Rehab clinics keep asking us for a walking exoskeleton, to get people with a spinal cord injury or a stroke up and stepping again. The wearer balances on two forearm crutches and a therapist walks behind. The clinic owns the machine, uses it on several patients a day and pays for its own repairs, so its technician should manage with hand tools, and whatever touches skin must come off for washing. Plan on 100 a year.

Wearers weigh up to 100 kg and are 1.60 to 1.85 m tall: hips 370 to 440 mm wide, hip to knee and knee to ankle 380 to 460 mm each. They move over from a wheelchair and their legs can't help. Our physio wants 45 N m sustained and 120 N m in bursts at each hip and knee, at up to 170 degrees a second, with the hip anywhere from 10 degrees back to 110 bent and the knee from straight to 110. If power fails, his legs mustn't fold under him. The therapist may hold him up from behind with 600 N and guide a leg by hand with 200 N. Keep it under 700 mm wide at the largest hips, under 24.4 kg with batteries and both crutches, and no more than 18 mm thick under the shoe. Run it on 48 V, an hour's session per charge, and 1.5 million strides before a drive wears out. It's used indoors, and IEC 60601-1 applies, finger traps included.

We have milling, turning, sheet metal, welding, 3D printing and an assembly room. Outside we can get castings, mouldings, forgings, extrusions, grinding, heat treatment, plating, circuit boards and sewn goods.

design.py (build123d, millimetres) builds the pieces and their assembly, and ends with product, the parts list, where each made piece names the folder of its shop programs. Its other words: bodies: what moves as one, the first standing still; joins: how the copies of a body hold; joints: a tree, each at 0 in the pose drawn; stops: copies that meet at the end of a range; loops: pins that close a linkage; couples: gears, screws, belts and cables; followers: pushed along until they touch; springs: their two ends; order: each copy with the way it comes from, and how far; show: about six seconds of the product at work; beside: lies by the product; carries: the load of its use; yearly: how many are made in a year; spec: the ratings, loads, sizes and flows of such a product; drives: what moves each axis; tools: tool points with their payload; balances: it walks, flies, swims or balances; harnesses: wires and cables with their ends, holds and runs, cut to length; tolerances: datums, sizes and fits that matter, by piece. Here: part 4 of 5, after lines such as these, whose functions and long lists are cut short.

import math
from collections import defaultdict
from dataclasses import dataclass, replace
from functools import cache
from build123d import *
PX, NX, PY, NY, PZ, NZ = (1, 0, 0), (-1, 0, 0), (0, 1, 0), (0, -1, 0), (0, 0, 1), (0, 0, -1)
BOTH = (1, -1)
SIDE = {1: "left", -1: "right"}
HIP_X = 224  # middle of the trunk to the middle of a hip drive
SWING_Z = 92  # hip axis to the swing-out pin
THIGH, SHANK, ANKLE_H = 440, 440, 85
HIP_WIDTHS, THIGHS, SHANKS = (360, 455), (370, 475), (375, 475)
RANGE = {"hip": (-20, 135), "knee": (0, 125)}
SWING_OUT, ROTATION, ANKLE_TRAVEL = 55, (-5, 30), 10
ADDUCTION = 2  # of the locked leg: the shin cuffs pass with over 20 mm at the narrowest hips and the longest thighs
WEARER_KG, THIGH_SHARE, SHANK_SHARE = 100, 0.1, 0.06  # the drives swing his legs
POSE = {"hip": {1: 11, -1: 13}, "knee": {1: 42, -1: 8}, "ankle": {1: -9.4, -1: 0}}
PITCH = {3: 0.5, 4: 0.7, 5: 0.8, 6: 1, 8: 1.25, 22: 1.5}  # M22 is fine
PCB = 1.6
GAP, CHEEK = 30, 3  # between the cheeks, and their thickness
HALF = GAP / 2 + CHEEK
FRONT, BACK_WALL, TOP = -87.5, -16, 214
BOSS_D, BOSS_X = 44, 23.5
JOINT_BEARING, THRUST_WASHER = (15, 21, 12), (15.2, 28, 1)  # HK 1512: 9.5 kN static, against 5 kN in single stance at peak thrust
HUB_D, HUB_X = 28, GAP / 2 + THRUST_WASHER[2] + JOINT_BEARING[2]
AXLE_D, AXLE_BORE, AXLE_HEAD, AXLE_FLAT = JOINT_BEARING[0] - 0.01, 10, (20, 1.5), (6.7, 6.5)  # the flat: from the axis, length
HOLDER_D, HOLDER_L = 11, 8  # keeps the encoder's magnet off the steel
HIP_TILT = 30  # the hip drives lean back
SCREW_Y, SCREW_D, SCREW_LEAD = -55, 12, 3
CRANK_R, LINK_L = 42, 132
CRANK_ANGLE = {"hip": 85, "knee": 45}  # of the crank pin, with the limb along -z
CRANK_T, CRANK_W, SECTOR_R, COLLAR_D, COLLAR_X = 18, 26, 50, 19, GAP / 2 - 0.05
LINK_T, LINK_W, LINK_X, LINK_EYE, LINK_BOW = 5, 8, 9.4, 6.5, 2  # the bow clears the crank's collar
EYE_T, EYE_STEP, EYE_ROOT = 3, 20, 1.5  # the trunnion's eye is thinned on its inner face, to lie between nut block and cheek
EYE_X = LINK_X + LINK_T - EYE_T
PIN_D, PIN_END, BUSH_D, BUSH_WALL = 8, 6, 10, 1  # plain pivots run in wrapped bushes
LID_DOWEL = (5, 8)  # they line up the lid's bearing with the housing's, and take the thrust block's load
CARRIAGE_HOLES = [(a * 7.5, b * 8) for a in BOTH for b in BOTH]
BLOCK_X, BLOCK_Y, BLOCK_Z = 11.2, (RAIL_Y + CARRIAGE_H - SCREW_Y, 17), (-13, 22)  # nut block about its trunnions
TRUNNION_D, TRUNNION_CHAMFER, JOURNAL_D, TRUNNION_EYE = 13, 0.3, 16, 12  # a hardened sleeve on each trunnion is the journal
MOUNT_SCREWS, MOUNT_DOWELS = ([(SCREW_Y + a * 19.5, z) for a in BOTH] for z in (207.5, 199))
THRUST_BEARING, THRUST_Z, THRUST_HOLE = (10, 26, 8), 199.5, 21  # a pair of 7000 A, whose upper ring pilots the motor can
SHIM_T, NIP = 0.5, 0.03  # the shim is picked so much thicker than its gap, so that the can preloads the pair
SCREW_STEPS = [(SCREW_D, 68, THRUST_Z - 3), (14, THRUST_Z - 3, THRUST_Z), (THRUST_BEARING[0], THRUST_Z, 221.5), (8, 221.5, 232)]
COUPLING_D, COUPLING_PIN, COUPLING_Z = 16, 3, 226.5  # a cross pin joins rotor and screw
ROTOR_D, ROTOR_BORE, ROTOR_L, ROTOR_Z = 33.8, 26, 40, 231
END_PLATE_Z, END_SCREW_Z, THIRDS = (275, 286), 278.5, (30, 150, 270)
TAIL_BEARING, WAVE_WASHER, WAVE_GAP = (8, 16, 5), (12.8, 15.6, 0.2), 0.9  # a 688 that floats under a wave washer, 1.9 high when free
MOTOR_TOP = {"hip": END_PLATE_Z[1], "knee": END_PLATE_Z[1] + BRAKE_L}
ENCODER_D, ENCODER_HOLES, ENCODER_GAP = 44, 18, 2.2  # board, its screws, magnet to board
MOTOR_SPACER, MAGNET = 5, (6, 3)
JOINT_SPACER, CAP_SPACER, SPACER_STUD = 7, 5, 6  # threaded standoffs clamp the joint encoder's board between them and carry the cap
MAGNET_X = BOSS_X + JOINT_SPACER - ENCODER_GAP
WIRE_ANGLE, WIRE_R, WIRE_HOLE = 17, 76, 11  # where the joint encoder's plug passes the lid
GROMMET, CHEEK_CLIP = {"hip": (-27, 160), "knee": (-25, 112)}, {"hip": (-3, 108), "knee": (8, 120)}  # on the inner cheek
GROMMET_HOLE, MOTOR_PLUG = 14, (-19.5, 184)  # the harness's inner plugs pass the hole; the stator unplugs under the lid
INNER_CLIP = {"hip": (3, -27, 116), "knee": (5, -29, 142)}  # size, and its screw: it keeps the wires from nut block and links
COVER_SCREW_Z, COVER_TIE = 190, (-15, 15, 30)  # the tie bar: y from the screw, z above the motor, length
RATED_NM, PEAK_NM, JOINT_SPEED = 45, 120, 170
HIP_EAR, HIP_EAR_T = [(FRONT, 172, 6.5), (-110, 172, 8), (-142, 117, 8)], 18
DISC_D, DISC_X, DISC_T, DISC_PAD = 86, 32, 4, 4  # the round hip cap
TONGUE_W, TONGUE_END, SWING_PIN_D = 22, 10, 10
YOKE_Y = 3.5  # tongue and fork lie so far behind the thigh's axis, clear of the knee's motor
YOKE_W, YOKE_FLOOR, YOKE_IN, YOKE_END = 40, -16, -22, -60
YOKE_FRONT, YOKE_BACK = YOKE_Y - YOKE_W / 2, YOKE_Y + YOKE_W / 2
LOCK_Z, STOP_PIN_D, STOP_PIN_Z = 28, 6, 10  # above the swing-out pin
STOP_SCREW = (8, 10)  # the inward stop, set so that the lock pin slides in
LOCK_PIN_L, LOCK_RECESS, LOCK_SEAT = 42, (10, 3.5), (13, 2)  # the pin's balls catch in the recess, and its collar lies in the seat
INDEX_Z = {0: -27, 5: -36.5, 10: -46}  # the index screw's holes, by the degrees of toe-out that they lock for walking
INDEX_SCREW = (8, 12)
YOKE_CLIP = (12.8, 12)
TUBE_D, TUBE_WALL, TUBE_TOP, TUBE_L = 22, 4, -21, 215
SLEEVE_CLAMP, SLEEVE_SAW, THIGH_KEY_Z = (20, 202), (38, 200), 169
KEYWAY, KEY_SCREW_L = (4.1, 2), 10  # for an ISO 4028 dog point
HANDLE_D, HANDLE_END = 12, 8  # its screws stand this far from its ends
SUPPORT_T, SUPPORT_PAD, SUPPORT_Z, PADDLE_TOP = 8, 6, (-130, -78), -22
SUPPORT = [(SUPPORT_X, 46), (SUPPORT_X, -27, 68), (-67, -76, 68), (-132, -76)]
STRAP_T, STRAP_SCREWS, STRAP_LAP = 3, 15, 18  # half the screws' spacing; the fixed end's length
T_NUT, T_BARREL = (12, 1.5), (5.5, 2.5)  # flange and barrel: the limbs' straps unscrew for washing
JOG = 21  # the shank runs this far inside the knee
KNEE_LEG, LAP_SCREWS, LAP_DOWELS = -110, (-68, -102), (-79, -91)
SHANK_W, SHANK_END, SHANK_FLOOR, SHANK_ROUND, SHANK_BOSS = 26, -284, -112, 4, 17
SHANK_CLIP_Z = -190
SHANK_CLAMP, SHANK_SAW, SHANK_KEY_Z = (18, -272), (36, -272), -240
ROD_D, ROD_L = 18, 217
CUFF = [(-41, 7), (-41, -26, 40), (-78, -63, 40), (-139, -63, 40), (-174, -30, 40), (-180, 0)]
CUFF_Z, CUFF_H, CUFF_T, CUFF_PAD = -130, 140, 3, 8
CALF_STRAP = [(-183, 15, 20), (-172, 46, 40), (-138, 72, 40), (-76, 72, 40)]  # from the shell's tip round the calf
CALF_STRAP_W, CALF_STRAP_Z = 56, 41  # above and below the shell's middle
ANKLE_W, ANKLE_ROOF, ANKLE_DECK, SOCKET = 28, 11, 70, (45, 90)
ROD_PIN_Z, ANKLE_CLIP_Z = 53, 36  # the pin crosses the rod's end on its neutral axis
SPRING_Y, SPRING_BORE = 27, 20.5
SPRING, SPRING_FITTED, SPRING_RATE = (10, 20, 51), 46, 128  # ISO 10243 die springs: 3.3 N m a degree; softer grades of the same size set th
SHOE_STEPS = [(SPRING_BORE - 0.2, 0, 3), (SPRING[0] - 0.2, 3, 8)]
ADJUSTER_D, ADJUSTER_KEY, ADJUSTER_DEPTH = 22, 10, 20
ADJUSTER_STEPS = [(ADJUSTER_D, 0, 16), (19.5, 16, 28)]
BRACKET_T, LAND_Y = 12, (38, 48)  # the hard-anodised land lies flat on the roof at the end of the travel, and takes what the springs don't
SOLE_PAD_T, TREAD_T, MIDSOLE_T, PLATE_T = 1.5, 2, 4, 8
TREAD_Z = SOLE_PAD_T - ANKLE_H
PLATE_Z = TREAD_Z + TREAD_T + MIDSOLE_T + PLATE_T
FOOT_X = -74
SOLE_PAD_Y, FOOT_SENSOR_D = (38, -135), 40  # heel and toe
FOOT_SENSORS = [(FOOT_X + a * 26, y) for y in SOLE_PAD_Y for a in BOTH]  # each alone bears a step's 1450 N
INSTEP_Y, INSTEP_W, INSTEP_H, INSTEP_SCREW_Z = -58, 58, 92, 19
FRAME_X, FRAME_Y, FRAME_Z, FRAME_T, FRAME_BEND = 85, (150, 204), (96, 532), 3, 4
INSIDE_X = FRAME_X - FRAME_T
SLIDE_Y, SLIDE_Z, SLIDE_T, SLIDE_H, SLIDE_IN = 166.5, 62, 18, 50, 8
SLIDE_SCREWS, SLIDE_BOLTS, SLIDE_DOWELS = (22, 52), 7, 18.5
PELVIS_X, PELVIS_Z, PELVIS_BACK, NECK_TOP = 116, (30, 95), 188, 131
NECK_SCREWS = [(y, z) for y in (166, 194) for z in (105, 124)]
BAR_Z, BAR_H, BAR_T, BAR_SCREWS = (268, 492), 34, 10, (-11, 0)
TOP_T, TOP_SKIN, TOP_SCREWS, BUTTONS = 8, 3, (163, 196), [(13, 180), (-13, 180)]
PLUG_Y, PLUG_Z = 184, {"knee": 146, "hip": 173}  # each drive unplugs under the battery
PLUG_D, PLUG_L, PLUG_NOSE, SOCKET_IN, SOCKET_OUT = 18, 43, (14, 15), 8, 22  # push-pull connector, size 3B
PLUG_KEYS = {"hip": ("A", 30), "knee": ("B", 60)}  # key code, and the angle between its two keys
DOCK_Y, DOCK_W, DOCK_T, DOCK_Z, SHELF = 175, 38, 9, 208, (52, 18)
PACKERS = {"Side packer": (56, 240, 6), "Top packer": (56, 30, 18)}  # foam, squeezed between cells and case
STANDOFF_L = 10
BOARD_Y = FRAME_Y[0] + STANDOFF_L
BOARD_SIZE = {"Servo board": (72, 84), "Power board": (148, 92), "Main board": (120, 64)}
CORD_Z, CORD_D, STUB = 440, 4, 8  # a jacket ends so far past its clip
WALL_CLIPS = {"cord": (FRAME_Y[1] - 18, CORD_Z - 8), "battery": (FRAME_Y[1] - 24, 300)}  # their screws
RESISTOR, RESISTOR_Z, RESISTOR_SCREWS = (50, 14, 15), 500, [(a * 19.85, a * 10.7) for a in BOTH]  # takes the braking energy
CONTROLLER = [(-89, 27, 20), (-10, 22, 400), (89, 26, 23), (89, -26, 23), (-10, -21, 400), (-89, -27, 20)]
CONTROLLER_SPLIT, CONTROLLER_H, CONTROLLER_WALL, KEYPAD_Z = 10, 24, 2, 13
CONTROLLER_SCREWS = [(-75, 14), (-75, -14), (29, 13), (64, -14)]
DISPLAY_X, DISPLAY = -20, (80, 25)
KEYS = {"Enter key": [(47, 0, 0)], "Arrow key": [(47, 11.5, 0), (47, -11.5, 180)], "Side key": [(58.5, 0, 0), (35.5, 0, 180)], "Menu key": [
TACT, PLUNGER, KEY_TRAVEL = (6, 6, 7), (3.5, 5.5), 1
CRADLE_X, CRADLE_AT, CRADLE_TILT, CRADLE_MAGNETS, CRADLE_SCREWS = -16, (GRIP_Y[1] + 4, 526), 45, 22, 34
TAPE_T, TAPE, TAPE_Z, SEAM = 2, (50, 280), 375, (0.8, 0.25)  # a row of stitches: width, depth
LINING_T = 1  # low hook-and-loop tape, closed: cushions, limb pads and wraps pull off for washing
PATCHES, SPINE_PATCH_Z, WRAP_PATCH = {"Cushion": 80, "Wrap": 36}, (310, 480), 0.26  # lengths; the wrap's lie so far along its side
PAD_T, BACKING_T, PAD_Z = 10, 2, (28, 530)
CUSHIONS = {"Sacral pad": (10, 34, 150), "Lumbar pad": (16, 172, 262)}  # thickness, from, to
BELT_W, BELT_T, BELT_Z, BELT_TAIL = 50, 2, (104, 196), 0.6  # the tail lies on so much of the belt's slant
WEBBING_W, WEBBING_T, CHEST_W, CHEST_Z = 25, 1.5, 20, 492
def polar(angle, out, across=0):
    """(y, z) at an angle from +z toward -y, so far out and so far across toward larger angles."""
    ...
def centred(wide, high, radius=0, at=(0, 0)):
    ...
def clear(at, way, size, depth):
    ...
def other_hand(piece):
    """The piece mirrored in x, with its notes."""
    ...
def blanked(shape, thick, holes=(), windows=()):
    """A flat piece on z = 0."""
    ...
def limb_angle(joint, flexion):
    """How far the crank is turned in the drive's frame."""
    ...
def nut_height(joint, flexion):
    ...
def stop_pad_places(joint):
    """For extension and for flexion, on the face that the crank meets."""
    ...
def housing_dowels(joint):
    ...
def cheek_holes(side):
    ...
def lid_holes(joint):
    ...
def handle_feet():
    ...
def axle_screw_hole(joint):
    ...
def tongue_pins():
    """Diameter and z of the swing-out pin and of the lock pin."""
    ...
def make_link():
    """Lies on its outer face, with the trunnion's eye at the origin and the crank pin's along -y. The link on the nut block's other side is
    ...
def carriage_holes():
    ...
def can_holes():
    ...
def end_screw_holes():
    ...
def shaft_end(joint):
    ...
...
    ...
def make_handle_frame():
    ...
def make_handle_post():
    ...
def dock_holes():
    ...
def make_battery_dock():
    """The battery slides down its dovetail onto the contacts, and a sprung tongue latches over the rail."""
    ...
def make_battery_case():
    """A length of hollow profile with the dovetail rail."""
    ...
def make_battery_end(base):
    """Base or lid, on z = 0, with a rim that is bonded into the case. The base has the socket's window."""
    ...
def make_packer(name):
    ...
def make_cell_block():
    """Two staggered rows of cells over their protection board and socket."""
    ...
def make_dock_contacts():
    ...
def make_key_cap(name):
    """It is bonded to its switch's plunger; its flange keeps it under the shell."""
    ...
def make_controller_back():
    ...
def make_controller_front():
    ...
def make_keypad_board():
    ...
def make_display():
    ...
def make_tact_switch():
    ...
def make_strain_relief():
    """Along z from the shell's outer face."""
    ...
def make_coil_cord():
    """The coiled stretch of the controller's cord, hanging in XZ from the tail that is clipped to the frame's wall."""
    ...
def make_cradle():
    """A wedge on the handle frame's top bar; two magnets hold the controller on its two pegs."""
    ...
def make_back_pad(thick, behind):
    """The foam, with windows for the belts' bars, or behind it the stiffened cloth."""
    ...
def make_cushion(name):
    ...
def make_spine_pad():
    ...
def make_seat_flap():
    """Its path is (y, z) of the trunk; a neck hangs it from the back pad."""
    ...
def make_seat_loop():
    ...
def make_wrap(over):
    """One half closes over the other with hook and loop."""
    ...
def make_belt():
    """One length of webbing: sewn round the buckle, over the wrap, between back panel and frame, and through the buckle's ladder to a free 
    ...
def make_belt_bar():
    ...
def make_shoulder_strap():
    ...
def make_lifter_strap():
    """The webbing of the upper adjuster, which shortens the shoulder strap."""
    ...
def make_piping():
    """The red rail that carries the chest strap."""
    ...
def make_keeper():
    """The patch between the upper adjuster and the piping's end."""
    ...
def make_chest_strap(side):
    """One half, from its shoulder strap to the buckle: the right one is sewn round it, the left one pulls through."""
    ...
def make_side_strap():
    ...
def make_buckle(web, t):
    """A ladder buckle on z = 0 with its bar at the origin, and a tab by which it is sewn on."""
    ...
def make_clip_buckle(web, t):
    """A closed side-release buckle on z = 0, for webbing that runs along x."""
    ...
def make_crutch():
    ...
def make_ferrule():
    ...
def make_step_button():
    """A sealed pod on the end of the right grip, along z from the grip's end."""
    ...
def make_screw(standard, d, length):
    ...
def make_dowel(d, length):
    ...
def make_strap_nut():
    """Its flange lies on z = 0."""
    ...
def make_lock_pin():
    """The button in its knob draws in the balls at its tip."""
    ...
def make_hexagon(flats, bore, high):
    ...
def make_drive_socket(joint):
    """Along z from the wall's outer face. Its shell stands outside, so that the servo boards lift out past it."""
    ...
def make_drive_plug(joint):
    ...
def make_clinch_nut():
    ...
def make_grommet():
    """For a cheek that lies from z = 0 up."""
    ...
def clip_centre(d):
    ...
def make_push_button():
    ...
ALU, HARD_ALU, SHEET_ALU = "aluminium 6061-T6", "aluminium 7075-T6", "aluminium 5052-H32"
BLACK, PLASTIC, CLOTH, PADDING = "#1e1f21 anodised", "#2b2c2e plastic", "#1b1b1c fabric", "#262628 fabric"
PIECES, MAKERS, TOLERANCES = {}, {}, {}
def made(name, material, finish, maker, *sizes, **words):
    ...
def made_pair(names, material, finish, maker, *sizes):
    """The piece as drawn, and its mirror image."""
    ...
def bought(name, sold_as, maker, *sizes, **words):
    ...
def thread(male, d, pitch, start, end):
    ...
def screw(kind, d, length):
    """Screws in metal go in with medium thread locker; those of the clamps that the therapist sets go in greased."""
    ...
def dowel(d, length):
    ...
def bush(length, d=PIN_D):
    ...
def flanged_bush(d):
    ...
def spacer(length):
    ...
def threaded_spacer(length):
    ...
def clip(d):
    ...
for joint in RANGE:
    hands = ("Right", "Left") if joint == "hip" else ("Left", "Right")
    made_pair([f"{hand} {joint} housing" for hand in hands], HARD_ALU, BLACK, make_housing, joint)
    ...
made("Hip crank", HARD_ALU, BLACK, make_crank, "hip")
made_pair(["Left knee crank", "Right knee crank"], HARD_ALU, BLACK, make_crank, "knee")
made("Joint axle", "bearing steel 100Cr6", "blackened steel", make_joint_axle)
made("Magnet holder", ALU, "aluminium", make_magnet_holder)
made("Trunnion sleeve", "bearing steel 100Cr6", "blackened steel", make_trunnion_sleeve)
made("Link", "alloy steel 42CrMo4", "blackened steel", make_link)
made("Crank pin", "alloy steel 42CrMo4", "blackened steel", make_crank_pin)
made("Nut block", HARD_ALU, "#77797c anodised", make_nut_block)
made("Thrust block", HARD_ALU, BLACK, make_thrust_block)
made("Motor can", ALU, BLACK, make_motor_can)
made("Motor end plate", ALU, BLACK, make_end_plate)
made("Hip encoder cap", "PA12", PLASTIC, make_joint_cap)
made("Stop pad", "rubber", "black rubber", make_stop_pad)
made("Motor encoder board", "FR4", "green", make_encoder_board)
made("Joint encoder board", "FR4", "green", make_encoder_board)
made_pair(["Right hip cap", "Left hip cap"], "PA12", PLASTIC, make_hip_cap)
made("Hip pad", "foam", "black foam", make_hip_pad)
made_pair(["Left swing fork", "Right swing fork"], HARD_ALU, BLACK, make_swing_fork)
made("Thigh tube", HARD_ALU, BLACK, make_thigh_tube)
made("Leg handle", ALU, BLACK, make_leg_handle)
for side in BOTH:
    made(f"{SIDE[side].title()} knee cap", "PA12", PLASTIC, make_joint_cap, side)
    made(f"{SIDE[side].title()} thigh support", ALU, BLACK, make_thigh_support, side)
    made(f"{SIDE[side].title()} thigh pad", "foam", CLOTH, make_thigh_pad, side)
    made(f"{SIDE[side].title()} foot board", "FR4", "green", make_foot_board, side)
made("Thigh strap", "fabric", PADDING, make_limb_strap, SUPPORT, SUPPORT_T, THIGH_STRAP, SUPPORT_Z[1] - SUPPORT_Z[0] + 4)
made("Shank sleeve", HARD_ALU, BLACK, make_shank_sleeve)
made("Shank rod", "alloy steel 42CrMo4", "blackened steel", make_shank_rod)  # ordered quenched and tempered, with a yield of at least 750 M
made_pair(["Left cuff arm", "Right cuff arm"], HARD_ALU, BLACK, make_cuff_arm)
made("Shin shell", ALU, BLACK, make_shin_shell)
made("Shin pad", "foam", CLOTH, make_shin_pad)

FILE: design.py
made("Calf strap", "fabric", PADDING, make_limb_strap, CUFF, CUFF_T, CALF_STRAP, CALF_STRAP_W)
made("Ankle body", HARD_ALU, BLACK, make_ankle_body)
made("Spring shoe", "phosphor bronze", "bronze", make_spring_shoe)
made("Spring adjuster", HARD_ALU, "#b9bcc0 anodised", make_spring_adjuster, threads=[thread(True, ADJUSTER_D, PITCH[ADJUSTER_D], (0, 0, 0), (0, 0, ADJUSTER_STEPS[0][2]))])
PIECES["Ankle body"]["threads"] = [thread(False, ADJUSTER_D, PITCH[ADJUSTER_D], (0, a * SPRING_Y, ANKLE_DECK), (0, a * SPRING_Y, ANKLE_DECK - ADJUSTER_DEPTH)) for a in BOTH]
made("Foot bracket", HARD_ALU, BLACK, make_foot_bracket)
made_pair(["Left footplate", "Right footplate"], HARD_ALU, BLACK, make_footplate)
made("Midsole", "foam", "#8e1c1c foam", make_midsole)
made("Tread", "rubber", "black rubber", make_tread)
made("Sole pad", "rubber", "black rubber", make_sole_pad)
made("Foot fairing", "PA12", PLASTIC, make_foot_fairing)
made("Heel cup", "PA12", PLASTIC, make_heel_cup)
made("Instep strap", "fabric", CLOTH, make_instep_strap, False)
made("Instep flap", "fabric", CLOTH, make_instep_strap, True)
made("Pelvis block", HARD_ALU, BLACK, make_pelvis_block)
made("Width slide", HARD_ALU, BLACK, make_width_slide)
made("Torso frame", SHEET_ALU, BLACK, make_torso_frame)
made("Lower cross bar", ALU, BLACK, make_cross_bar, BAR_Z[0])
made("Upper cross bar", ALU, BLACK, make_cross_bar, BAR_Z[1])
made("Top plate", ALU, BLACK, make_top_plate)
made("Ribbed panel", ALU, BLACK, make_ribbed_panel)
made("Rear cover", "PA12", PLASTIC, make_rear_cover)
made("Handle frame", ALU, BLACK, make_handle_frame)
made("Handle post", ALU, BLACK, make_handle_post)
for name in BOARD_SIZE:
    made(name, "FR4", "green", make_board, name)
made("Battery dock", "PA12", PLASTIC, make_battery_dock)
made("Battery case", "PC-ABS V0", "#303236 plastic", make_battery_case)
made("Battery base", "PA12", "#303236 plastic", make_battery_end, True)
made("Battery lid", "PA12", "#303236 plastic", make_battery_end, False)
for name in PACKERS:
    made(name, "foam", "black foam", make_packer, name)
made("Controller back", "PA12", "#3a3a3c plastic", make_controller_back)
made("Controller front", "PA12", "#3a3a3c plastic", make_controller_front)
made("Keypad board", "FR4", "green", make_keypad_board)
for name, colour in zip(KEYS, ("#1f9a55", "#9a9d9c", "#e09a45", "#9a9d9c", "#e6d51e")):
    made(name, "resin", f"{colour} plastic", make_key_cap, name)
made("Cradle", "PA12", PLASTIC, make_cradle)
made("Back pad", "foam", CLOTH, make_back_pad, PAD_T, 0)
made("Back panel", "fabric", CLOTH, make_back_pad, BACKING_T, (PAD_T + BACKING_T) / 2)
for name in CUSHIONS:
    made(name, "foam", PADDING, make_cushion, name)
made("Spine pad", "foam", PADDING, make_spine_pad)
made("Seat flap", "fabric", CLOTH, make_seat_flap)
made("Seat loop", "fabric", CLOTH, make_seat_loop)
made("Abdominal wrap", "fabric", CLOTH, make_wrap, False)
made("Wrap flap", "fabric", CLOTH, make_wrap, True)
made("Belt bar", ALU, BLACK, make_belt_bar)
made("Wrap strap", "fabric", PADDING, make_belt)
made("Shoulder strap", "fabric", CLOTH, make_shoulder_strap)
made("Piping", "fabric", "#b81f2a fabric", make_piping)
made("Keeper patch", "fabric", PADDING, make_keeper)
made("Chest strap", "fabric", CLOTH, make_chest_strap, -1)
made("Chest pull strap", "fabric", CLOTH, make_chest_strap, 1)
made("Lifter strap", "fabric", CLOTH, make_lifter_strap)
made("Side strap", "fabric", CLOTH, make_side_strap)
made("Mirrored link", "alloy steel 42CrMo4", "blackened steel", lambda: other_hand(make_link()))

MOTOR = "frameless torque motor 50 x 36, bore 26, 1 N m, 48 V"
BALL_SCREW = "ball screw and nut 12 x 3, thread 130 long, 5 kN dynamic, 11 kN static, ends and flange machined to order"
BRAKE = "spring-applied servo holding brake 2 N m, 24 V 9 W, bore 8, 50 x 32, with flange"
CONNECTOR = "self-latching push-pull connector, size 3B, 18 poles, 7 A: panel socket and plug with collet"
SWITCH = "long-travel tact switch 6 x 6 x 7 with return spring, 1 mm, 4 N, 12 V 50 mA"
STEEL, NYLON = {"material": "bearing steel", "finish": "bright steel"}, {"material": "PA6", "finish": "black plastic"}
ACETAL = {"material": "acetal (POM)", "finish": "black plastic"}
bought("Stator", MOTOR, make_stator, material="laminated silicon steel", finish="copper", grams=258)
bought("Rotor", MOTOR, make_ring, ROTOR_BORE, ROTOR_D, ROTOR_L, material="steel ring with neodymium magnets", finish="nickel", grams=108)
bought("Ball screw", BALL_SCREW, make_ball_screw, **STEEL, grams=124, threads=[thread(True, THRUST_BEARING[0], 1, (0, 0, TOP), (0, 0, SCREW_STEPS[2][2]))])
bought("Ball nut", BALL_SCREW, make_ball_nut, **STEEL, grams=60)
bought("Lock nut", "ISO4035 M10x1", make_hexagon, 16, 10, 5)  # set with high-strength thread locker
bought("Rail", "miniature profile rail 9, 130 long", make_rail, **STEEL, grams=49)
bought("Carriage", "carriage for miniature profile rail 9, long, 2.55 kN", make_carriage, **STEEL, grams=26,
       threads=[thread(False, 3, PITCH[3], (x, BLOCK_Y[0], z), (x, BLOCK_Y[0] - 3, z)) for x, z in CARRIAGE_HOLES])
bought("Brake", BRAKE, make_brake, material="mild steel S235", finish="zinc steel", grams=290,
       threads=[thread(False, 3, PITCH[3], (a * ENCODER_HOLES, 0, MOTOR_TOP["knee"]), (a * ENCODER_HOLES, 0, MOTOR_TOP["knee"] - 7)) for a in BOTH])
bought("Brake disc", BRAKE, make_brake_disc, material="steel hub, aluminium disc with linings", finish="blackened steel", grams=25)
bought("Brake key", "parallel key DIN 6885 A 2 x 2 x 8", make_key, material="steel C45", finish="bright steel", grams=0.3)
bought("Joint bearing", "drawn cup needle roller bearing HK 1512, 15 x 21 x 12", make_ring, JOINT_BEARING[0] + 0.03, *JOINT_BEARING[1:], **STEEL, grams=11)
bought("Thrust washer", "bronze thrust washer 15 x 28 x 1", make_ring, *THRUST_WASHER, material="bronze", finish="bronze", grams=3.7)
for ring, grams in (("inner", 6), ("outer", 13)):
    bought(f"Tail bearing {ring}", "BEARING 688", make_bearing_ring, TAIL_BEARING, ring == "inner")
    bought(f"Thrust bearing {ring}", "angular contact ball bearing 7000A, 10 x 26 x 8", make_bearing_ring, THRUST_BEARING, ring == "inner", **STEEL, grams=grams)
bought("Preload shim", "shim ring 21 x 26, 0.4 to 0.9 thick in steps of 0.02", make_ring, THRUST_HOLE, THRUST_BEARING[1] - 0.1, SHIM_T + NIP, material="spring steel", finish="bright steel", grams=0.7)
bought("Wave washer", "wave spring washer for bearing 625, 15.6 x 12.8 x 0.2, 20 N", make_wave_washer, material="spring steel", finish="bright steel", grams=0.1, flexible=True)
for name, y, tilt in (("", SPRING_Y, 0), (" pressed", -SPRING_Y, POSE["ankle"][1]), (" eased", SPRING_Y, POSE["ankle"][1])):
    bought(f"Ankle spring{name}", f"die spring ISO 10243 {SPRING[1]} x {SPRING[2]}, extra heavy, {SPRING_RATE} N/mm, free length {SPRING[2]}", make_ankle_spring, y, tilt,
           material="spring steel", finish="yellow paint", grams=58)
bought("Encoder magnet", "MAGNET 6x3", make_dowel, *MAGNET)  # magnetised across its diameter
bought("Cradle magnet", "MAGNET 10x3", make_dowel, 10, 3)

bought("Cover tie bar", "hexagon standoff M3 x 30", make_hexagon, 5.5, 3, COVER_TIE[2], material="brass", finish="nickel", grams=5,
       threads=[thread(False, 3, PITCH[3], (0, 0, 0), (0, 0, COVER_TIE[2]))])
for name, (d, length), grams in (("Key screw", (6, KEY_SCREW_L), 1.3), ("Index screw", INDEX_SCREW, 2.8)):
    bought(name, f"dog point set screw ISO 4028 M{d} x {length} with locking patch", make_screw, "ISO4028", d, length, material="steel", finish="blackened steel", grams=grams,
           threads=[thread(True, d, PITCH[d], (0, 0, 0), (0, 0, d / 2 - length))])
bought("Strap nut", f"pronged T-nut M4 for webbing, flange {T_NUT[0]}, barrel {T_BARREL[1]} long", make_strap_nut, material="stainless steel", finish="blackened steel", grams=1.4,
       threads=[thread(False, 4, PITCH[4], (0, 0, -T_BARREL[1]), (0, 0, T_NUT[1]))])
bought("Lock pin", "ball lock pin 6 x 35 with knob", make_lock_pin, material="stainless steel", finish="stainless steel", grams=23)
bought("Washer M8", "ISO7089 M8", make_ring, 8.4, 16, 1.6)
bought("Strap washer", "large washer ISO 7093 M4", make_ring, 4.3, 12, 1, material="steel", finish="blackened steel", grams=0.8)
bought("Standoff", f"STANDOFF M3x{STANDOFF_L}", make_ring, 3, 4.2, STANDOFF_L)  # self-clinching: its head is pressed into the sheet
bought("Force sensor", f"force sensor {FOOT_SENSOR_D} x 2.4, 2 kN, resistive", make_dowel, FOOT_SENSOR_D, MIDSOLE_T - PCB, material="PET", finish="grey plastic", grams=1)
for joint, (code, _) in PLUG_KEYS.items():
    bought(f"{joint.title()} socket", f"{CONNECTOR}, key {code}", make_drive_socket, joint, material="brass", finish="blackened steel", grams=26, threads=[thread(True, PLUG_D, 1, (0, 0, 0), (0, 0, -SOCKET_IN))])
    bought(f"{joint.title()} plug", f"{CONNECTOR}, key {code}", make_drive_plug, joint, material="brass", finish="blackened steel", grams=42)
bought("Clinch nut", "CLINCH M5", make_clinch_nut)
bought("Brake resistor", "aluminium-housed wirewound resistor 15 ohm 50 W with leads, 1250 J in 5 s", make_brake_resistor, material="aluminium", finish="#c9a44a anodised", grams=32)
bought("Thermal fuse", "thermal fuse 84 C, 60 V DC 15 A, with leads, in a spring clip", make_thermal_fuse, material="ceramic", finish="white plastic", grams=4)
bought("Coil cord", "coiled cord 4 x 0.14, coil 390 long that stretches to 1600, with straight tails", make_coil_cord, material="TPU", finish="black rubber", grams=60)
bought("Socket nut", "panel nut M18 x 1", make_hexagon, 22, PLUG_D, 3, material="brass", finish="nickel", grams=4, threads=[thread(False, PLUG_D, 1, (0, 0, 0), (0, 0, 3))])
bought("Grommet", f"split rubber grommet {GROMMET_HOLE} x 7 x {CHEEK}", make_grommet, material="rubber", finish="black rubber", grams=1)
bought("Strain relief", "ribbed strain relief bush for 4 mm cord", make_strain_relief, material="rubber", finish="black rubber", grams=4)
for name, sold_as, finish in (("Power button", "latching push button 16 mm, 1 NO, 60 V 2 A", "black plastic"), ("Stop button", "latching stop button 16 mm, 1 NC, 60 V 3 A", "red plastic")):
    bought(name, sold_as, make_push_button, material="PA6", finish=finish, grams=14, threads=[thread(True, 16, 1, (0, 0, 0), (0, 0, -15))])
bought("Button nut", "panel nut M16 x 1", make_hexagon, 19, 16, 3, material="brass", finish="nickel", grams=3, threads=[thread(False, 16, 1, (0, 0, 0), (0, 0, 3))])
bought("Cell block", "lithium-ion battery pack 13S2P 18650, 48 V 5 Ah, 30 A peak, with protection board, fuse, thermistor and socket", make_cell_block, material="lithium cells", finish="#2d6fb5 plastic", grams=1230)
bought("Dock contacts", "keyed blade battery connector, 3 poles, 60 V 30 A", make_dock_contacts, material="brass", finish="black plastic", grams=10)
bought("Display", "graphic LCD module 160 x 48 dots, 86 x 31, 3.3 V, lit", make_display, material="glass", finish="#b5cdb0 plastic", grams=28)
bought("Tact switch", SWITCH, make_tact_switch, **NYLON, grams=0.25)
bought("Switch plunger", SWITCH, make_dowel, *PLUNGER, **NYLON, grams=0.05)
bought("Hook tape", "self-adhesive hook-and-loop tape 50 x 280, with a sew-on loop half", blanked, centred(*TAPE), TAPE_T, material="fabric", finish=CLOTH, grams=14)
for name, shell, thick in (("Thigh", SUPPORT, SUPPORT_T), ("Calf", CUFF, CUFF_T)):
    bought(f"{name} hook patch", "self-adhesive hook tape 50 mm, cut to length", make_hook_patch, shell, thick, material="fabric", finish=CLOTH, grams=4)
    bought(f"{name} hook lining", "self-adhesive low-profile hook-and-loop tape 50 mm, both halves, cut to length", make_hook_lining, shell, thick, material="fabric", finish=CLOTH, grams=2)
for (name, length), backing in zip(PATCHES.items(), ("self-adhesive", "sew-on")):
    bought(f"{name} hook patch", f"{backing} low-profile hook-and-loop tape 50 x {length}, both halves", blanked, centred(length, TAPE[0], 4), LINING_T, material="fabric", finish=CLOTH, grams=length / 50)
bought("Instep hook patch", "sew-on hook-and-loop tape 50 mm, both halves, cut to length", make_instep_patch, material="fabric", finish=CLOTH, grams=4)
bought(f"Buckle {WEBBING_W}", f"ladder buckle {WEBBING_W} mm with sewing tab, acetal", make_buckle, WEBBING_W, WEBBING_T, **ACETAL, grams=5)
for name, web, thick, grams in (("Chest clip", CHEST_W, WEBBING_T, 8), (f"Buckle {BELT_W}", BELT_W, BELT_T, 30)):
    bought(name, f"side-release buckle {web} mm with ladder lock, acetal", make_clip_buckle, web, thick, **ACETAL, grams=grams)
bought("Crutch", "forearm crutch, adjustable, 130 kg", make_crutch, material="aluminium", finish=BLACK, grams=620)
bought("Crutch tip", "forearm crutch, adjustable, 130 kg", make_ferrule, material="rubber", finish="black rubber", grams=80)
bought("Step button", "handgrip push button pod with clamp, 1 NO, 24 V 1 A", make_step_button, **NYLON, grams=55)

# ================================================================ putting it together
PLACES, BODIES = defaultdict(list), {"torso": []}
JOINS, JOINTS, STOPS, LOOPS, COUPLES, FOLLOWERS, DRIVES, SPRINGS, TOOLS, LOADS = ([] for _ in range(10))
WIRED = {}  # the copies that harnesses end on or are held by, with their places


def point(frame, *at):
    return [round(v, 4) for v in (frame * Pos(*at)).position] if at else point(frame, 0, 0, 0)


def direction(frame, way):
    return [round(v, 6) for v in (frame * Pos(*way)).position - frame.position]


def facing(at, way, x=None):
    return Plane(origin=at, x_dir=x, z_dir=way).location


def flipped(holes, side):
    return [replace(h, at=(side * h.at[0], *h.at[1:]), way=(side * h.way[0], *h.way[1:])) for h in holes]


class Bench:
    """Steps of the order of assembly, for copies that are placed in one frame and belong to one body."""

    def __init__(self, frame, body, steps=None):
        self.frame, self.body, self.steps = frame, body, [] if steps is None else steps

    def on(self, place=Location(), body=None):
        return Bench(self.frame * place, body or self.body, self.steps)

    def copy(self, piece, place=Location(), wired=None, **joins):
        PLACES[piece].append(self.frame * place)
        name = f"{piece}-{len(PLACES[piece])}"
        BODIES.setdefault(self.body, []).append(name)
        JOINS.extend([name, other, kind] for kind, others in joins.items() for other in ([others] if isinstance(others, str) else others))
        if wired:
            WIRED[wired] = name, self.frame * place
        return name

    def step(self, names, way, travel):
        self.steps.append({"put": list(names), **({"from": direction(self.frame, way), "travel": travel} if self.steps else {})})
        return names

    def lead(self, names, *moves):
        """A step with several straight moves, from the place outward."""
        self.steps.append({"put": names, "path": [direction(self.frame, move) for move in moves]})

    def put(self, piece, place=Location(), way=PZ, travel=60, **words):
        return self.step([self.copy(piece, place, **words)], way, travel)[0]

    def thread_in(self, piece, place=Location(), **words):
        """Webbing that is led through its buckle, or a cord through its clip."""
        name = self.copy(piece, place, **words)
        self.steps.append({"put": [name], "in_place": "threaded"})
        return name

    def fasten(self, piece, holes, travel=60, **joins):
        """One copy in each hole; those that come from one side share a step."""
        names = [self.copy(piece, h.seat, **joins) for h in holes]
        for way in dict.fromkeys(h.way for h in holes):
            self.step([n for n, h in zip(names, holes) if h.way == way], [-v for v in way], travel)
        return names

    def bearing(self, name, place, turning, way, **joins):
        rings = [self.copy(f"{name} outer", place, **joins), self.on(body=turning).copy(f"{name} inner", place)]
        return self.step(rings, way, 60)[1]

    def clip(self, d, place, wired, length=6):
        """A P-clip and its screw."""
        here = self.on(place)
        WIRED[wired] = here.put(clip(d), travel=30), here.frame * Pos(*clip_centre(d))
        here.put(screw("Button", 3, length), Pos(0, 0, 2), travel=30)

    def take(self, name, group, way, travel):
        self.steps.append({"group": name, "steps": group.steps})
        self.step([f"@{name}"], way, travel)


def add_joint(name, kind, on, moves, frame, way, limits=None, **words):
    JOINTS.append({"name": name, "type": kind, "on": on, "moves": moves, "at": point(frame), "axis": direction(frame, way), **({"range": [round(v, 3) for v in limits]} if limits else {}), **words})


def add_stops(name, *pairs):
    limits = next(j["range"] for j in JOINTS if j["name"] == name)
    STOPS.extend({"joint": name, "at": at, "between": list(pair)} for at, pair in zip(limits, pairs * 2))


def build_motor(bench, joint, name, spindle):
    """From the thrust block up: bearings, can, motor, brake and encoder."""
    turning, axis = f"{name} rotor", bench.on(Pos(0, SCREW_Y, 0))
    spinning = axis.on(body=turning)
    block = bench.put("Thrust block")
    axis.put("Preload shim", Pos(0, 0, THRUST_Z - SHIM_T))
    for k in (0, 1):
        JOINS.append([axis.bearing("Thrust bearing", Pos(0, 0, THRUST_Z + k * THRUST_BEARING[2]), turning, PZ, press=block), spindle, "press"])  # a push fit that the lock nut clamps
    spinning.put("Lock nut", Pos(0, 0, THRUST_Z + 2 * THRUST_BEARING[2]))
    can = axis.put("Motor can", wired=f"{name} can")
    axis.fasten(screw("Cap", 4, 16), can_holes(), 90)
    stator = axis.put("Stator", wired=f"{name} stator", glue=can)
    aside = Bench(axis.frame, turning)
    rotor_shaft = aside.put(f"{joint.title()} rotor shaft")
    rotor = aside.put("Rotor", Pos(0, 0, ROTOR_Z), travel=90, glue=rotor_shaft)
    aside.put("Encoder magnet", Pos(0, 0, shaft_end(joint) - MAGNET[1]), glue=rotor_shaft)
    axis.take(f"{name} rotor", aside, PZ, 80)
    spinning.put(dowel(COUPLING_PIN, COUPLING_D), facing((-COUPLING_D / 2, 0, COUPLING_Z), PX), PX, press=[rotor_shaft, spindle])
    JOINS.append([axis.bearing("Tail bearing", Pos(0, 0, END_PLATE_Z[0]), turning, PZ), rotor_shaft, "press"])
    axis.put("Wave washer", Pos(0, 0, END_PLATE_Z[0] + TAIL_BEARING[2]))
    axis.put("Motor end plate", travel=70)
    axis.fasten(screw("Sunk", 3, 8), end_screw_holes())
    if joint == "knee":
        spinning.put("Brake key", way=PX, press=rotor_shaft)
        axis.step([axis.copy("Brake", wired=f"{name} brake"), spinning.copy("Brake disc")], PZ, 60)
        axis.fasten(screw("Cap", 3, 35), brake_holes())
    posts = lambda up: [clear((a * ENCODER_HOLES, 0, MOTOR_TOP[joint] + up), NZ, 3, 0) for a in BOTH]
    axis.fasten(spacer(MOTOR_SPACER), posts(0))
    axis.put("Motor encoder board", Pos(0, 0, MOTOR_TOP[joint] + MOTOR_SPACER), wired=f"{name} motor encoder")
    axis.fasten(screw("Button", 3, 12), posts(MOTOR_SPACER + PCB))
    add_joint(f"{name} screw", "hinge", bench.body, turning, axis.frame * Pos(0, 0, TOP), PZ)
    return block, stator, rotor


def fit_joint_bearing(bench, side, cheek):
    way = (side, 0, 0)
    bench.put("Joint bearing", facing((side * (HUB_X - JOINT_BEARING[2]), 0, 0), way), (-side, 0, 0), press=cheek)
    bench.put("Thrust washer", facing((side * GAP / 2, 0, 0), way), (-side, 0, 0), glue=cheek)


def fit_dowels(bench, side, points, into):
    bench.fasten(dowel(*LID_DOWEL), [clear((side * (HALF - LID_DOWEL[1]), y, z), (-side, 0, 0), 5, 0) for y, z in points], press=into)


def build_drive(joint, side, frame, body, limb):
    """One drive, complete on the bench. Returns the bench, the housing and the crank."""
    name, hand, flexion = f"{SIDE[side]} {joint}", SIDE[side].title(), POSE[joint][side]
    out = -side if joint == "hip" else side
    outward, inward, height = (out, 0, 0), (-out, 0, 0), nut_height(joint, flexion)
    bench = Bench(frame, body)
    housing = bench.put(f"{hand} {joint} housing", wired=f"{name} housing")
    fit_joint_bearing(bench, -out, housing)
    fit_dowels(bench, out, housing_dowels(joint), housing)
    pads = [bench.put("Stop pad", place, outward, glue=housing) for place in stop_pad_places(joint)]
    bench.put("Grommet", facing((-out * HALF, *GROMMET[joint]), outward), inward, wired=f"{name} grommet")
    bench.clip(8, facing((-out * HALF, *CHEEK_CLIP[joint]), inward, (0, *polar(90 if joint == "hip" else 30, 1))), f"{name} clip")
    bench.put("Rail", way=outward)
    bench.fasten(screw("Cap", 3, 6), rail_holes(), 120)

    # the carriage, the nut block and the first link run onto the rail from above
    at_nut, crank_place = Pos(0, SCREW_Y, height), Rot(limb_angle(joint, flexion), 0, 0)
    pin = Vector(0, *polar(CRANK_ANGLE[joint] + limb_angle(joint, flexion), CRANK_R))
    up = (at_nut.position - pin).normalized()
    link_at = lambda a: facing(at_nut.position + Vector(a * (LINK_X + LINK_T), 0, 0), (-a, 0, 0), up.cross(Vector(-a, 0, 0)))
    slider = Bench(frame * at_nut, f"{name} nut")
    block = slider.put("Nut block")
    for a in BOTH:
        slider.put("Trunnion sleeve", facing((a * EYE_X, 0, 0), (a, 0, 0)), (a, 0, 0), press=block)
    slider.put("Carriage", way=NY)
    slider.fasten(screw("Cap", 3, 5), carriage_holes())
    links = [Bench(frame, f"{name} links") for _ in BOTH]
    eyes = [aside.put("Link" if a > 0 else "Mirrored link", link_at(a)) for aside, a in zip(links, (-out, out))]
    for aside, a, eye in zip(links, (-out, out), eyes):
        aside.put(bush(EYE_T, JOURNAL_D), link_at(a), (-a, 0, 0), press=eye)
    links[0].put("Crank pin", facing(pin, PX), outward, press=eyes)
    slider.take(f"{name} inner link", links[0], inward, 40)
    bench.take(f"{name} slider", slider, PZ, 260)
    aside = Bench(frame * crank_place, limb)
    crank = aside.put("Hip crank" if joint == "hip" else f"{hand} knee crank")
    for a in BOTH:
        aside.put(bush(8), facing((a * CRANK_T / 2, *polar(CRANK_ANGLE[joint], CRANK_R)), (-a, 0, 0)), (a, 0, 0), press=crank)
        for d, z in tongue_pins() * (joint == "hip"):
            aside.put(flanged_bush(d), facing((0, a * TONGUE_W / 2 - YOKE_Y, z), (0, a, 0)), (0, a, 0), press=crank)
    bench.take(f"{name} crank", aside, outward, 60)
    bench.take(f"{name} outer link", links[1], outward, 40)
    nut = bench.on(at_nut, f"{name} nut")
    spindle, ball_nut = bench.step([bench.on(body=f"{name} rotor").copy("Ball screw", Pos(0, SCREW_Y, 0)), nut.copy("Ball nut")], PZ, 170)
    nut.fasten(screw("Cap", 3, 12), nut_holes(), 140)
    mount, *motor = build_motor(bench, joint, name, spindle)
    for a in BOTH:
        fit_dowels(bench, a, MOUNT_DOWELS, mount)
    d, *at = INNER_CLIP[joint]
    bench.clip(d, facing((-out * GAP / 2, *at), outward, PY), f"{name} inner clip", 5)
    WIRED[f"{name} open"] = bench.fasten(screw("Sunk", 4, 10), cheek_holes(-out)[:2])[-1], frame

    # once the drive is wired: lid, axle and joint encoder
    aside = Bench(frame, body)
    lid = aside.put(f"{hand} {joint} lid", wired=f"{name} lid")
    fit_joint_bearing(aside, out, lid)
    bench.take(f"{name} lid", aside, outward, 60)
    bench.fasten(screw("Sunk", 3, 8), flipped(lid_holes(joint), out))
    bench.fasten(screw("Sunk", 4, 10), cheek_holes(out)[:2])
    if joint == "knee":
        bench.put("Leg handle", Plane.YZ.offset(out * (BOSS_X + HANDLE_D / 2)).location, outward)
        bench.fasten(screw("Button", 4, 20), [clear((out * (BOSS_X + HANDLE_D), *p), inward, 4, 0) for p in handle_feet()])
    tail = Vector(0, *polar(WIRE_ANGLE, 1))
    pivot = bench.on(facing((0, 0, 0), outward, tail.cross(Vector(outward))))
    set_screw = axle_screw_hole(joint)
    aside = Bench(frame * crank_place * facing((0, 0, 0), outward, -Vector(set_screw.way)), limb)
    axle = aside.put("Joint axle")
    holder = aside.put("Magnet holder", Pos(0, 0, MAGNET_X - HOLDER_L), glue=axle)
    aside.put("Encoder magnet", Pos(0, 0, MAGNET_X - MAGNET[1]), glue=holder)
    bench.take(f"{name} axle", aside, inward, 70)
    bench.on(crank_place * set_screw.seat, limb).put(screw("Set", 5, 6), Pos(0, 0, 6 + AXLE_FLAT[0] - CRANK_W / 2), travel=50 if joint == "hip" else 8)
    pivot.fasten(threaded_spacer(JOINT_SPACER), spacer_seats(0))
    pivot.put("Joint encoder board", Pos(0, 0, BOSS_X + JOINT_SPACER), wired=f"{name} joint encoder")
    pivot.fasten(threaded_spacer(CAP_SPACER), spacer_seats(JOINT_SPACER + PCB))

    limits = [a - flexion for a in RANGE[joint]]
    add_joint(name, "hinge", body, limb, frame, PX, limits)
    add_stops(name, *[(crank, stop) for stop in pads])
    add_joint(f"{name} nut", "slide", body, f"{name} nut", frame * at_nut, PZ, [nut_height(joint, a) - height for a in RANGE[joint][::-1]])
    add_joint(f"{name} links", "hinge", f"{name} nut", f"{name} links", frame * at_nut, PX)
    LOOPS.append({"between": [f"{name} links", limb], "at": point(frame, *pin), "axis": direction(frame, PX)})
    COUPLES.append({"follows": f"{name} screw", "drive": f"{name} nut", "ratio": -360 / SCREW_LEAD, "between": [spindle, ball_nut], "unit": True})
    DRIVES.append({"joint": name, "by": list(motor), "rated": RATED_NM, "peak": PEAK_NM, "speed": JOINT_SPEED, "brake": joint == "knee"})
    return bench, housing, crank


def close_drive(steps, joint, side, body):
    """The joint cap and the two halves of the motor cover."""
    name = f"{SIDE[side]} {joint}"
    bench = Bench(WIRED[f"{name} housing"][1], body, steps)
    pivot = Bench(WIRED[f"{name} joint encoder"][1] * Pos(0, 0, -BOSS_X - JOINT_SPACER), body, steps)
    pivot.put("Hip encoder cap" if joint == "hip" else f"{name.capitalize()} cap", wired=f"{name} cap")
    pivot.fasten(screw("Sunk", 3, 6), cap_holes())
    y, z, length = COVER_TIE
    for half, a in zip("AB", BOTH):
        bench.put(f"{joint.title()} motor cover {half}", way=(a, 0, 0), travel=40)
        if half == "A":
            bench.put("Cover tie bar", facing((-length / 2, SCREW_Y + y, MOTOR_TOP[joint] + z), PX), NX, 40)
        bench.fasten(screw("Cap", 3, 6), flipped(cover_holes(joint), a), 30)
    return bench


def leg_frames(trunk, side):
    hip = trunk * Pos(side * HIP_X, 0, 0)
    swing = hip * Rot(-POSE["hip"][side], 0, 0) * Pos(0, 0, -SWING_Z) * Rot(0, side * ADDUCTION, 0)
    knee = swing * Pos(0, 0, SWING_Z - THIGH)
    shank = knee * Rot(POSE["knee"][side], 0, 0)
    socket = shank * Pos(-side * JOG, 0, SOCKET[0] - SHANK)
    ankle = socket * Rot(0, -side * ADDUCTION, 0) * Pos(0, 0, -SOCKET[0])
    return hip, swing, knee, shank, socket, ankle, ankle * Rot(POSE["ankle"][side], 0, 0)


def outward_x(side):
    """Turns a piece that is the same front and back, so that its +x looks outward."""
    return Rot(0, 0, 0 if side > 0 else 180)


def turned_over(side, z):
    """Places a piece that is the same above and below, with its middle at z."""
    return Pos(0, 0, z) * Rot(0, 0 if side > 0 else 180, 0)


def fit_strap(bench, limb, shell, way):
    """Returns the lining, on which the pad is hooked."""
    patch = bench.put(f"{limb} hook patch", way=way, travel=80, glue=shell)
    bench.put(f"{limb} strap", way=way, travel=80, sew=patch)  # hook and loop, which the therapist opens
    return bench.put(f"{limb} hook lining", way=way, travel=80, glue=shell)


def build_foot(side, socket, ankle, foot):
    """The foot with its ankle and the shank rod. Returns the bench and the rod."""
    name, hand, outward = SIDE[side], SIDE[side].title(), (side, 0, 0)
    layer = lambda low, thick: turned_over(side, low + thick / 2) * Pos(0, 0, -thick / 2)
    bench = Bench(foot, f"{name} foot")
    under, turned_out = bench.on(Pos(0, 0, PLATE_Z - PLATE_T)), bench.on(outward_x(side))
    plate = under.put(f"{hand} footplate")
    bracket = turned_out.put("Foot bracket")
    turned_out.put(bush(BRACKET_T), facing((-BRACKET_T / 2, 0, 0), PX), PX, press=bracket)
    under.fasten(screw("Sunk", 5, 20), bracket_holes())
    midsole = bench.put("Midsole", layer(TREAD_Z + TREAD_T, MIDSOLE_T), NZ, glue=plate)
    aside = Bench(foot * Pos(0, 0, TREAD_Z + TREAD_T), bench.body)
    board = aside.put(f"{hand} foot board", wired=f"{name} foot board")
    for x, y in FOOT_SENSORS:
        aside.put("Force sensor", Pos(side * x, y, PCB), solder=board)
    bench.take(f"{name} foot sensors", aside, NZ, 40)
    tread = bench.put("Tread", layer(TREAD_Z, TREAD_T), NZ, glue=[midsole, board])
    for y in SOLE_PAD_Y:
        bench.put("Sole pad", Pos(side * FOOT_X, y, -ANKLE_H), NZ, glue=tread)
    cup = bench.on(Pos(side * FOOT_X, 0, PLATE_Z))
    heel = cup.put("Heel cup", travel=100)
    cup.fasten(screw("Sunk", 3, 8), cup_holes(), 90)
    strap = cup.put("Instep strap", Pos(0, INSTEP_Y, 0) * outward_x(side) * Rot(90, 0, 0))
    patch = cup.put("Instep hook patch", Pos(0, INSTEP_Y, 0) * Rot(90, 0, 0), sew=strap)  # its hook half is sewn on the strap, its loop half under the flap
    cup.put("Instep flap", Pos(0, INSTEP_Y, 0) * outward_x(-side) * Rot(90, 0, 0), sew=patch)
    cup.fasten("Strap nut", instep_holes(-T_BARREL[1], way=1), 20, press=heel)
    cup.fasten("Strap washer", instep_holes(STRAP_T), 8)
    cup.fasten(screw("Button", 4, 8), instep_holes(STRAP_T + 1), 10)

    joint = Bench(ankle * outward_x(side), f"{name} ankle", bench.steps)
    body = joint.put("Ankle body")
    joint.put(dowel(PIN_D, ANKLE_W), facing((-ANKLE_W / 2, 0, 0), PX), PX, press=body)
    rod = Bench(socket * outward_x(side), joint.body, bench.steps).put("Shank rod")
    joint.put(dowel(5, ANKLE_W), facing((-ANKLE_W / 2, 0, in_socket(ROD_PIN_Z)[1]), PX), PX, press=body)
    upright, tilt = Bench(ankle, joint.body, bench.steps), POSE["ankle"][side]
    for y in (SPRING_Y, -SPRING_Y):  # all four adjusters are set alike: unloaded, both feet rest level
        seat = shoe_height(y, tilt) + SHOE_STEPS[0][2]
        top = seat + spring_length(y, tilt)
        rider, place = f"{name} {'heel' if y > 0 else 'toe'} shoe", Pos(0, y, shoe_height(y, tilt))
        shoe = upright.on(place, rider).put("Spring shoe", travel=80)
        add_joint(rider, "slide", joint.body, rider, ankle * place, PZ, sorted(shoe_height(y, a * ANKLE_TRAVEL) - shoe_height(y, tilt) for a in BOTH))
        FOLLOWERS.append({"joint": rider, "between": [shoe, bracket], "toward": -1})
        spring = upright.on(body=rider).put("Ankle spring" + (" pressed" if y * tilt > 0 else " eased") * bool(tilt), Pos(0, y, seat), travel=80)
        upright.put("Spring adjuster", Pos(0, y, top))
        SPRINGS.append({"copy": spring, "from": [rider, point(ankle, 0, y, seat)], "to": [joint.body, point(ankle, 0, y, top)]})
    upright.clip(4, facing((side * ANKLE_W / 2, 0, ANKLE_CLIP_Z), outward, PY), f"{name} ankle clip")
    add_joint(f"{name} ankle", "hinge", joint.body, bench.body, ankle, PX, [a * ANKLE_TRAVEL - POSE["ankle"][side] for a in (-1, 1)])
    add_stops(f"{name} ankle", (bracket, body))
    return bench, rod

def build_leg(trunk, side):
    """Hip drive, thigh, knee drive, shank and foot, each built aside and fitted from the pelvis down."""
    name, hand, outward, inward = SIDE[side], SIDE[side].title(), (side, 0, 0), (-side, 0, 0)
    hip, swing, knee, shank, socket, ankle, foot = leg_frames(trunk.frame, side)
    hip_body, link_body, fork_body, tube_body, thigh_body, shank_body = (f"{name} {part}" for part in ("hip drive", "hip link", "swing fork", "thigh tube", "thigh", "shank"))

    # hip drive on its width slide
    bench, housing, hip_crank = build_drive("hip", side, hip * Rot(-HIP_TILT, 0, 0) * Rot(0, 0, 180), hip_body, link_body)
    bar = Bench(trunk.frame * Pos(0, SLIDE_Y, 0) * turned_over(side, SLIDE_Z), hip_body, bench.steps)
    for a in BOTH:
        bar.put(dowel(PIN_D, 20), facing((HIP_X - HALF - 10, 0, a * SLIDE_DOWELS), PX), NX, press=housing)
    slide = bar.put("Width slide", way=NX)
    bar.fasten(screw("Cap", 6, 25), [clear((HIP_X - HALF + HIP_EAR_T - 6, 0, a * SLIDE_BOLTS), NX, 6, 0) for a in BOTH])
    trunk.take(f"{name} hip drive", bench, outward, 160)
    clamp = trunk.on(body=hip_body)
    seats = lambda y: [clear((side * x, y, SLIDE_Z), NY, 8, 0) for x in SLIDE_SCREWS]
    clamp.fasten("Washer M8", seats(PELVIS_BACK))
    screws = clamp.fasten(screw("Cap", 8, 30), seats(PELVIS_BACK + 1.6))
    add_joint(f"{name} hip width", "slide", "torso", hip_body, trunk.frame * Pos(side * 60, SLIDE_Y, SLIDE_Z), outward, width_travel(), holds_by=[slide, "Pelvis block-1"])
    add_stops(f"{name} hip width", *[(s, "Pelvis block-1") for s in screws])

    # swing-out fork and thigh tube
    plain = Bench(swing, fork_body, trunk.steps)
    fork = plain.put(f"{hand} swing fork", way=NZ, travel=70)
    lock, stop = yoke_pins()
    _, stop_pin = [plain.put(dowel(d, YOKE_W), facing((side * x, YOKE_FRONT, z), PY), PY, 50, press=fork) for (x, z), d in (((0, 0), SWING_PIN_D), (stop, STOP_PIN_D))]
    stop_screw, = plain.fasten(screw("Set", *STOP_SCREW), flipped([stop_screw_hole()], side), 20)
    lock_place = facing((side * lock[0], YOKE_BACK - LOCK_SEAT[1], lock[1]), PY)
    plain.on(body=f"{name} lock pin").put("Lock pin", lock_place, PY, 50)
    add_joint(f"{name} lock pin", "slide", fork_body, f"{name} lock pin", swing * lock_place, PZ, (0, LOCK_PIN_L + 3), loose=True)  # its balls keep it in until its button is pressed
    add_joint(f"{name} swing-out", "hinge", link_body, fork_body, swing, (0, -side, 0), (0, SWING_OUT), after={f"{name} lock pin": LOCK_PIN_L + 3}, holds_by="hand")
    add_stops(f"{name} swing-out", (stop_screw, hip_crank), (stop_pin, hip_crank))
    turning = plain.on(body=tube_body)
    tube = turning.put("Thigh tube", way=NZ)
    limit = turning.copy(screw("Cap", 4, 5), turn_stop_hole(side).seat)
    turning.lead([limit], Vector(turn_stop_hole(side).way) * -5.5, Vector(inward) * 25)
    plain.fasten(screw("Cap", 5, 25), flipped([yoke_clamp_hole()], side))
    (d, length), index = INDEX_SCREW, f"{name} index screw"
    index_place, turns = facing((0, TUBE_D / 2 + 0.2 + length - d / 2, INDEX_Z[0]), PY), 4 * 360
    plain.on(body=index).put("Index screw", index_place, PY, 30)
    add_joint(index, "screw", fork_body, index, swing * index_place, PZ, (0, turns), pitch=PITCH[d])
    add_joint(f"{name} thigh rotation", "hinge", fork_body, tube_body, swing * Pos(0, 0, -40), (0, 0, side), ROTATION, after={index: turns}, holds_by=[fork, tube])
    add_stops(f"{name} thigh rotation", (limit, fork))
    plain.clip(8, facing((side * YOKE_IN, *YOKE_CLIP), inward, (0, *polar(-55, 1))), f"{name} fork clip")

    # knee drive with the shank's sleeve and cuff
    bench, housing, _ = build_drive("knee", side, knee, thigh_body, shank_body)
    lower = Bench(shank, shank_body, bench.steps)
    crank = f"{hand} knee crank-1"
    sleeve = lower.on(Pos(-side * JOG, 0, 0) * outward_x(side)).put("Shank sleeve", way=NX)
    lower.clip(4, facing((side * (SHANK_BOSS - JOG), 0, SHANK_CLIP_Z), outward, PY), f"{name} shank clip")
    cuff = Bench(shank * turned_over(side, CUFF_Z), shank_body)
    shell = cuff.put("Shin shell")
    linings = [fit_strap(cuff.on(Pos(0, 0, a * CALF_STRAP_Z)), "Calf", shell, (0, 0, a)) for a in BOTH]
    cuff.fasten("Strap nut", calf_nuts(), 20)
    cuff.fasten(screw("Sunk", 4, 8), strap_screw_holes(calf_nuts(), CUFF_T), 20)
    Bench(shank, shank_body, cuff.steps).put(f"{hand} cuff arm", way=NY)
    cuff.fasten(screw("Sunk", 4, 8), shell_holes([side]), 30)
    cuff.put("Shin pad", way=PY, travel=30, glue=linings)  # only the loop half sticks to the pad, which pulls off with it
    lower.take(f"{name} shin cuff", cuff, NY, 160)
    for z in LAP_DOWELS:
        lower.put(dowel(STOP_PIN_D, 32), facing((-16, 0, z), PX), outward, press=crank)
    lower.fasten(screw("Cap", 6, 40), flipped(lap_holes(), side))
    TOOLS.append({"on": shell, "at": point(cuff.frame, (CUFF[2][0] + CUFF[3][0]) / 2, CUFF[2][1], 0), "payload_kg": SHANK_SHARE * WEARER_KG})
    LOADS.append({"on": shell, "at": TOOLS[-1]["at"], "way": direction(shank, NY), "newtons": round(1000 * PEAK_NM / -CUFF_Z)})
    plain.take(f"{name} knee drive", bench, NZ, 260)
    thigh = Bench(knee, thigh_body, trunk.steps)
    key = thigh.put("Key screw", facing((0, TUBE_D / 2 - KEYWAY[1] + KEY_SCREW_L + 0.2, THIGH_KEY_Z), PY), PY)
    thigh.put(screw("Cap", 6, 30), facing((side * GAP / 2, *SLEEVE_CLAMP), outward), outward)
    add_joint(f"{name} thigh length", "slide", tube_body, thigh_body, knee * Pos(0, 0, THIGH_KEY_Z), NZ, [a - THIGH for a in THIGHS], holds_by=[housing, tube])
    add_stops(f"{name} thigh length", (key, tube))

    # foot, ankle and shank rod
    bench, rod = build_foot(side, socket, ankle, foot)
    tight = Bench(shank * Pos(-side * JOG, 0, 0) * outward_x(side), shank_body, trunk.steps)
    tight.take(f"{name} foot", bench, NZ, 130)
    key = tight.put("Key screw", facing((ROD_D / 2 - KEYWAY[1] + KEY_SCREW_L + 0.2, 0, SHANK_KEY_Z), PX), PX)
    tight.fasten(screw("Cap", 5, 20), [shank_clamp_hole()])
    add_joint(f"{name} shank length", "slide", shank_body, f"{name} ankle", tight.frame * Pos(0, 0, SHANK_KEY_Z), NZ, [a - SHANK for a in SHANKS], holds_by=[sleeve, rod])
    add_stops(f"{name} shank length", (key, rod))
    for joint in RANGE:
        Bench(WIRED[f"{name} {joint} socket"][1], "torso", trunk.steps).put(f"{joint.title()} plug", Pos(0, 0, SOCKET_OUT), travel=25, wired=f"{name} {joint} plug")


def dress_leg(trunk, side):
    """What goes on after the wiring: caps, covers, the thigh support and the foot's fairing."""
    name, hand, outward = SIDE[side], SIDE[side].title(), (side, 0, 0)
    _, swing, *_, foot = leg_frames(trunk.frame, side)
    hip = close_drive(trunk.steps, "hip", side, f"{name} hip drive")
    cap = hip.put(f"{hand} hip cap", way=outward)
    hip.fasten(screw("Cap", 3, 16), flipped(disc_holes(), -side))
    hip.put("Hip pad", facing((side * (DISC_X + DISC_T + DISC_PAD / 2) - DISC_PAD / 2, 0, 0), PX, PY), outward, glue=cap)
    close_drive(trunk.steps, "knee", side, f"{name} thigh")
    fork = Bench(swing, f"{name} swing fork", trunk.steps)
    aside = Bench(swing, fork.body)
    support = aside.put(f"{hand} thigh support")
    lining = fit_strap(aside.on(turned_over(side, sum(SUPPORT_Z) / 2)), "Thigh", support, (0, 0, -side))
    aside.fasten("Strap nut", thigh_nuts(side), 20)
    aside.fasten(screw("Sunk", 4, 12), strap_screw_holes(thigh_nuts(side), SUPPORT_T), 20)
    fork.take(f"{name} thigh support", aside, (-side, 0, 0), 8)
    fork.fasten(screw("Sunk", 6, 20), support_holes(side), 30)
    fork.put(f"{hand} thigh pad", way=(-side * 0.6, 0.8, 0), travel=10, glue=lining)  # only the loop half sticks to the pad, which pulls off with it
    TOOLS.append({"on": support, "at": point(swing, side * SUPPORT[-1][0], SUPPORT[-1][1], sum(SUPPORT_Z) / 2), "payload_kg": THIGH_SHARE * WEARER_KG})
    LOADS.append({"on": support, "at": TOOLS[-1]["at"], "way": direction(swing, NY), "newtons": round(1000 * PEAK_NM / (SWING_Z - sum(SUPPORT_Z) / 2))})
    guard = Bench(foot * outward_x(side), f"{name} foot", trunk.steps)
    guard.put("Foot fairing", way=PX)
    guard.fasten(screw("Cap", 3, 12), fairing_holes())


def build_backpack(bench):
    """Frame, sockets, boards, buttons and battery docks."""
    bench.put("Pelvis block")
    aside = Bench(bench.frame, "torso")
    frame = aside.put("Torso frame")
    places = {job: (piece, facing((x, BOARD_Y, z), PY, NX)) for job, (piece, x, z) in board_places().items()}
    aside.step([aside.copy("Standoff", place * Pos(*h.at[:2], -STANDOFF_L), press=frame) for piece, place in places.values() for h in board_holes(piece)], NY, 30)
    aside.fasten("Clinch nut", [clear((p.X, FRAME_Y[0] + FRAME_T, p.Z), NY, 5, 0) for p in clamp_screws()], press=frame)
    resistor = aside.on(resistor_place()).put("Brake resistor", wired="resistor")
    aside.on(resistor_place()).fasten(screw("Button", 3, 5), [clear((*p, 2), NZ, 3, 0) for p in RESISTOR_SCREWS])
    aside.on(resistor_place()).put("Thermal fuse", wired="thermal fuse", clamp=resistor)
    for side in BOTH:
        for joint, z in PLUG_Z.items():
            wall = aside.on(facing((side * FRAME_X, PLUG_Y, z), (side, 0, 0), PY))
            wall.put(f"{joint.title()} socket", travel=40, wired=f"{SIDE[side]} {joint} socket")
            wall.put("Socket nut", Pos(0, 0, -FRAME_T - 3), NZ, 30)
    bench.take("frame", aside, PZ, 60)
    bench.fasten(screw("Button", 6, 12), wall_holes(NECK_SCREWS, 6))
    for job, (piece, place) in places.items():
        bench.on(place).put(piece, wired=f"{job} board")
        bench.on(place).fasten(screw("Button", 3, 6), board_holes(piece))
    aside = Bench(bench.frame, "torso")
    aside.put("Top plate")
    for piece, (x, y) in zip(("Power button", "Stop button"), BUTTONS):
        aside.put(piece, Pos(x, y, FRAME_Z[1]), wired=piece.lower())
        aside.put("Button nut", Pos(x, y, FRAME_Z[1] - TOP_SKIN - 3), NZ)
    bench.take("top plate", aside, PZ, 60)
    bench.fasten(screw("Button", 4, 8), wall_holes([(y, FRAME_Z[1] - TOP_T / 2 - 1) for y in TOP_SCREWS], 4))
    for side in BOTH:
        name, outward, inward = SIDE[side], (side, 0, 0), (-side, 0, 0)
        for (job, at), toward in zip(WALL_CLIPS.items(), (PZ, PY)):
            bench.clip(CORD_D if job == "cord" else 5, facing((side * INSIDE_X, *at), inward, toward), f"{name} {job} clip", 5)
        dock = bench.on(Pos(side * (FRAME_X + DOCK_T), DOCK_Y, DOCK_Z) * outward_x(side))
        shelf = dock.put("Battery dock", way=PX)
        dock.fasten(screw("Sunk", 3, 8), dock_holes())
        dock.put("Dock contacts", wired=f"{name} contacts", glue=shelf)


def build_controller(frame):
    bench = Bench(frame, "torso")
    back = bench.put("Controller back")
    magnets = [bench.put("Cradle magnet", Pos(a * CRADLE_MAGNETS, 0, 0), NZ, glue=back) for a in BOTH]
    bench.put("Strain relief", facing((CONTROLLER[0][0], 0, CONTROLLER_SPLIT), NX), wired="strain relief")
    aside = Bench(frame * Pos(0, 0, KEYPAD_Z), "torso")
    board = aside.put("Keypad board", wired="keypad board")
    aside.put("Display", Pos(DISPLAY_X, 0, PCB), solder=board)
    keys = {f"{piece.lower()} {k}": (piece, Pos(x, y) * Rot(0, 0, turn)) for piece, places in KEYS.items() for k, (x, y, turn) in enumerate(places, 1)}
    switches = [aside.step([aside.copy("Tact switch", place * Pos(0, 0, PCB), solder=board), aside.on(place, name).copy("Switch plunger", Pos(0, 0, PCB + TACT[2] - PLUNGER[1]))], PZ, 20)
                for name, (_, place) in keys.items()]
    bench.take("keypad", aside, PZ, 40)
    caps = bench.step([bench.on(place, name).copy(piece, glue=plunger) for (name, (piece, place)), (_, plunger) in zip(keys.items(), switches)], PZ, 20)
    front = bench.put("Controller front")
    for (name, (_, place)), switch, cap in zip(keys.items(), switches, caps):
        add_joint(name, "slide", "torso", name, frame * place * Pos(0, 0, CONTROLLER_H), NZ, (0, KEY_TRAVEL), holds_by=switch)
        add_stops(name, (cap, front), switch[::-1])
    bench.fasten(screw("Tapping", 2.9, 13), [clear((x, y, KEYPAD_Z - 5), PZ, 3, 0) for x, y in CONTROLLER_SCREWS])
    return bench, magnets
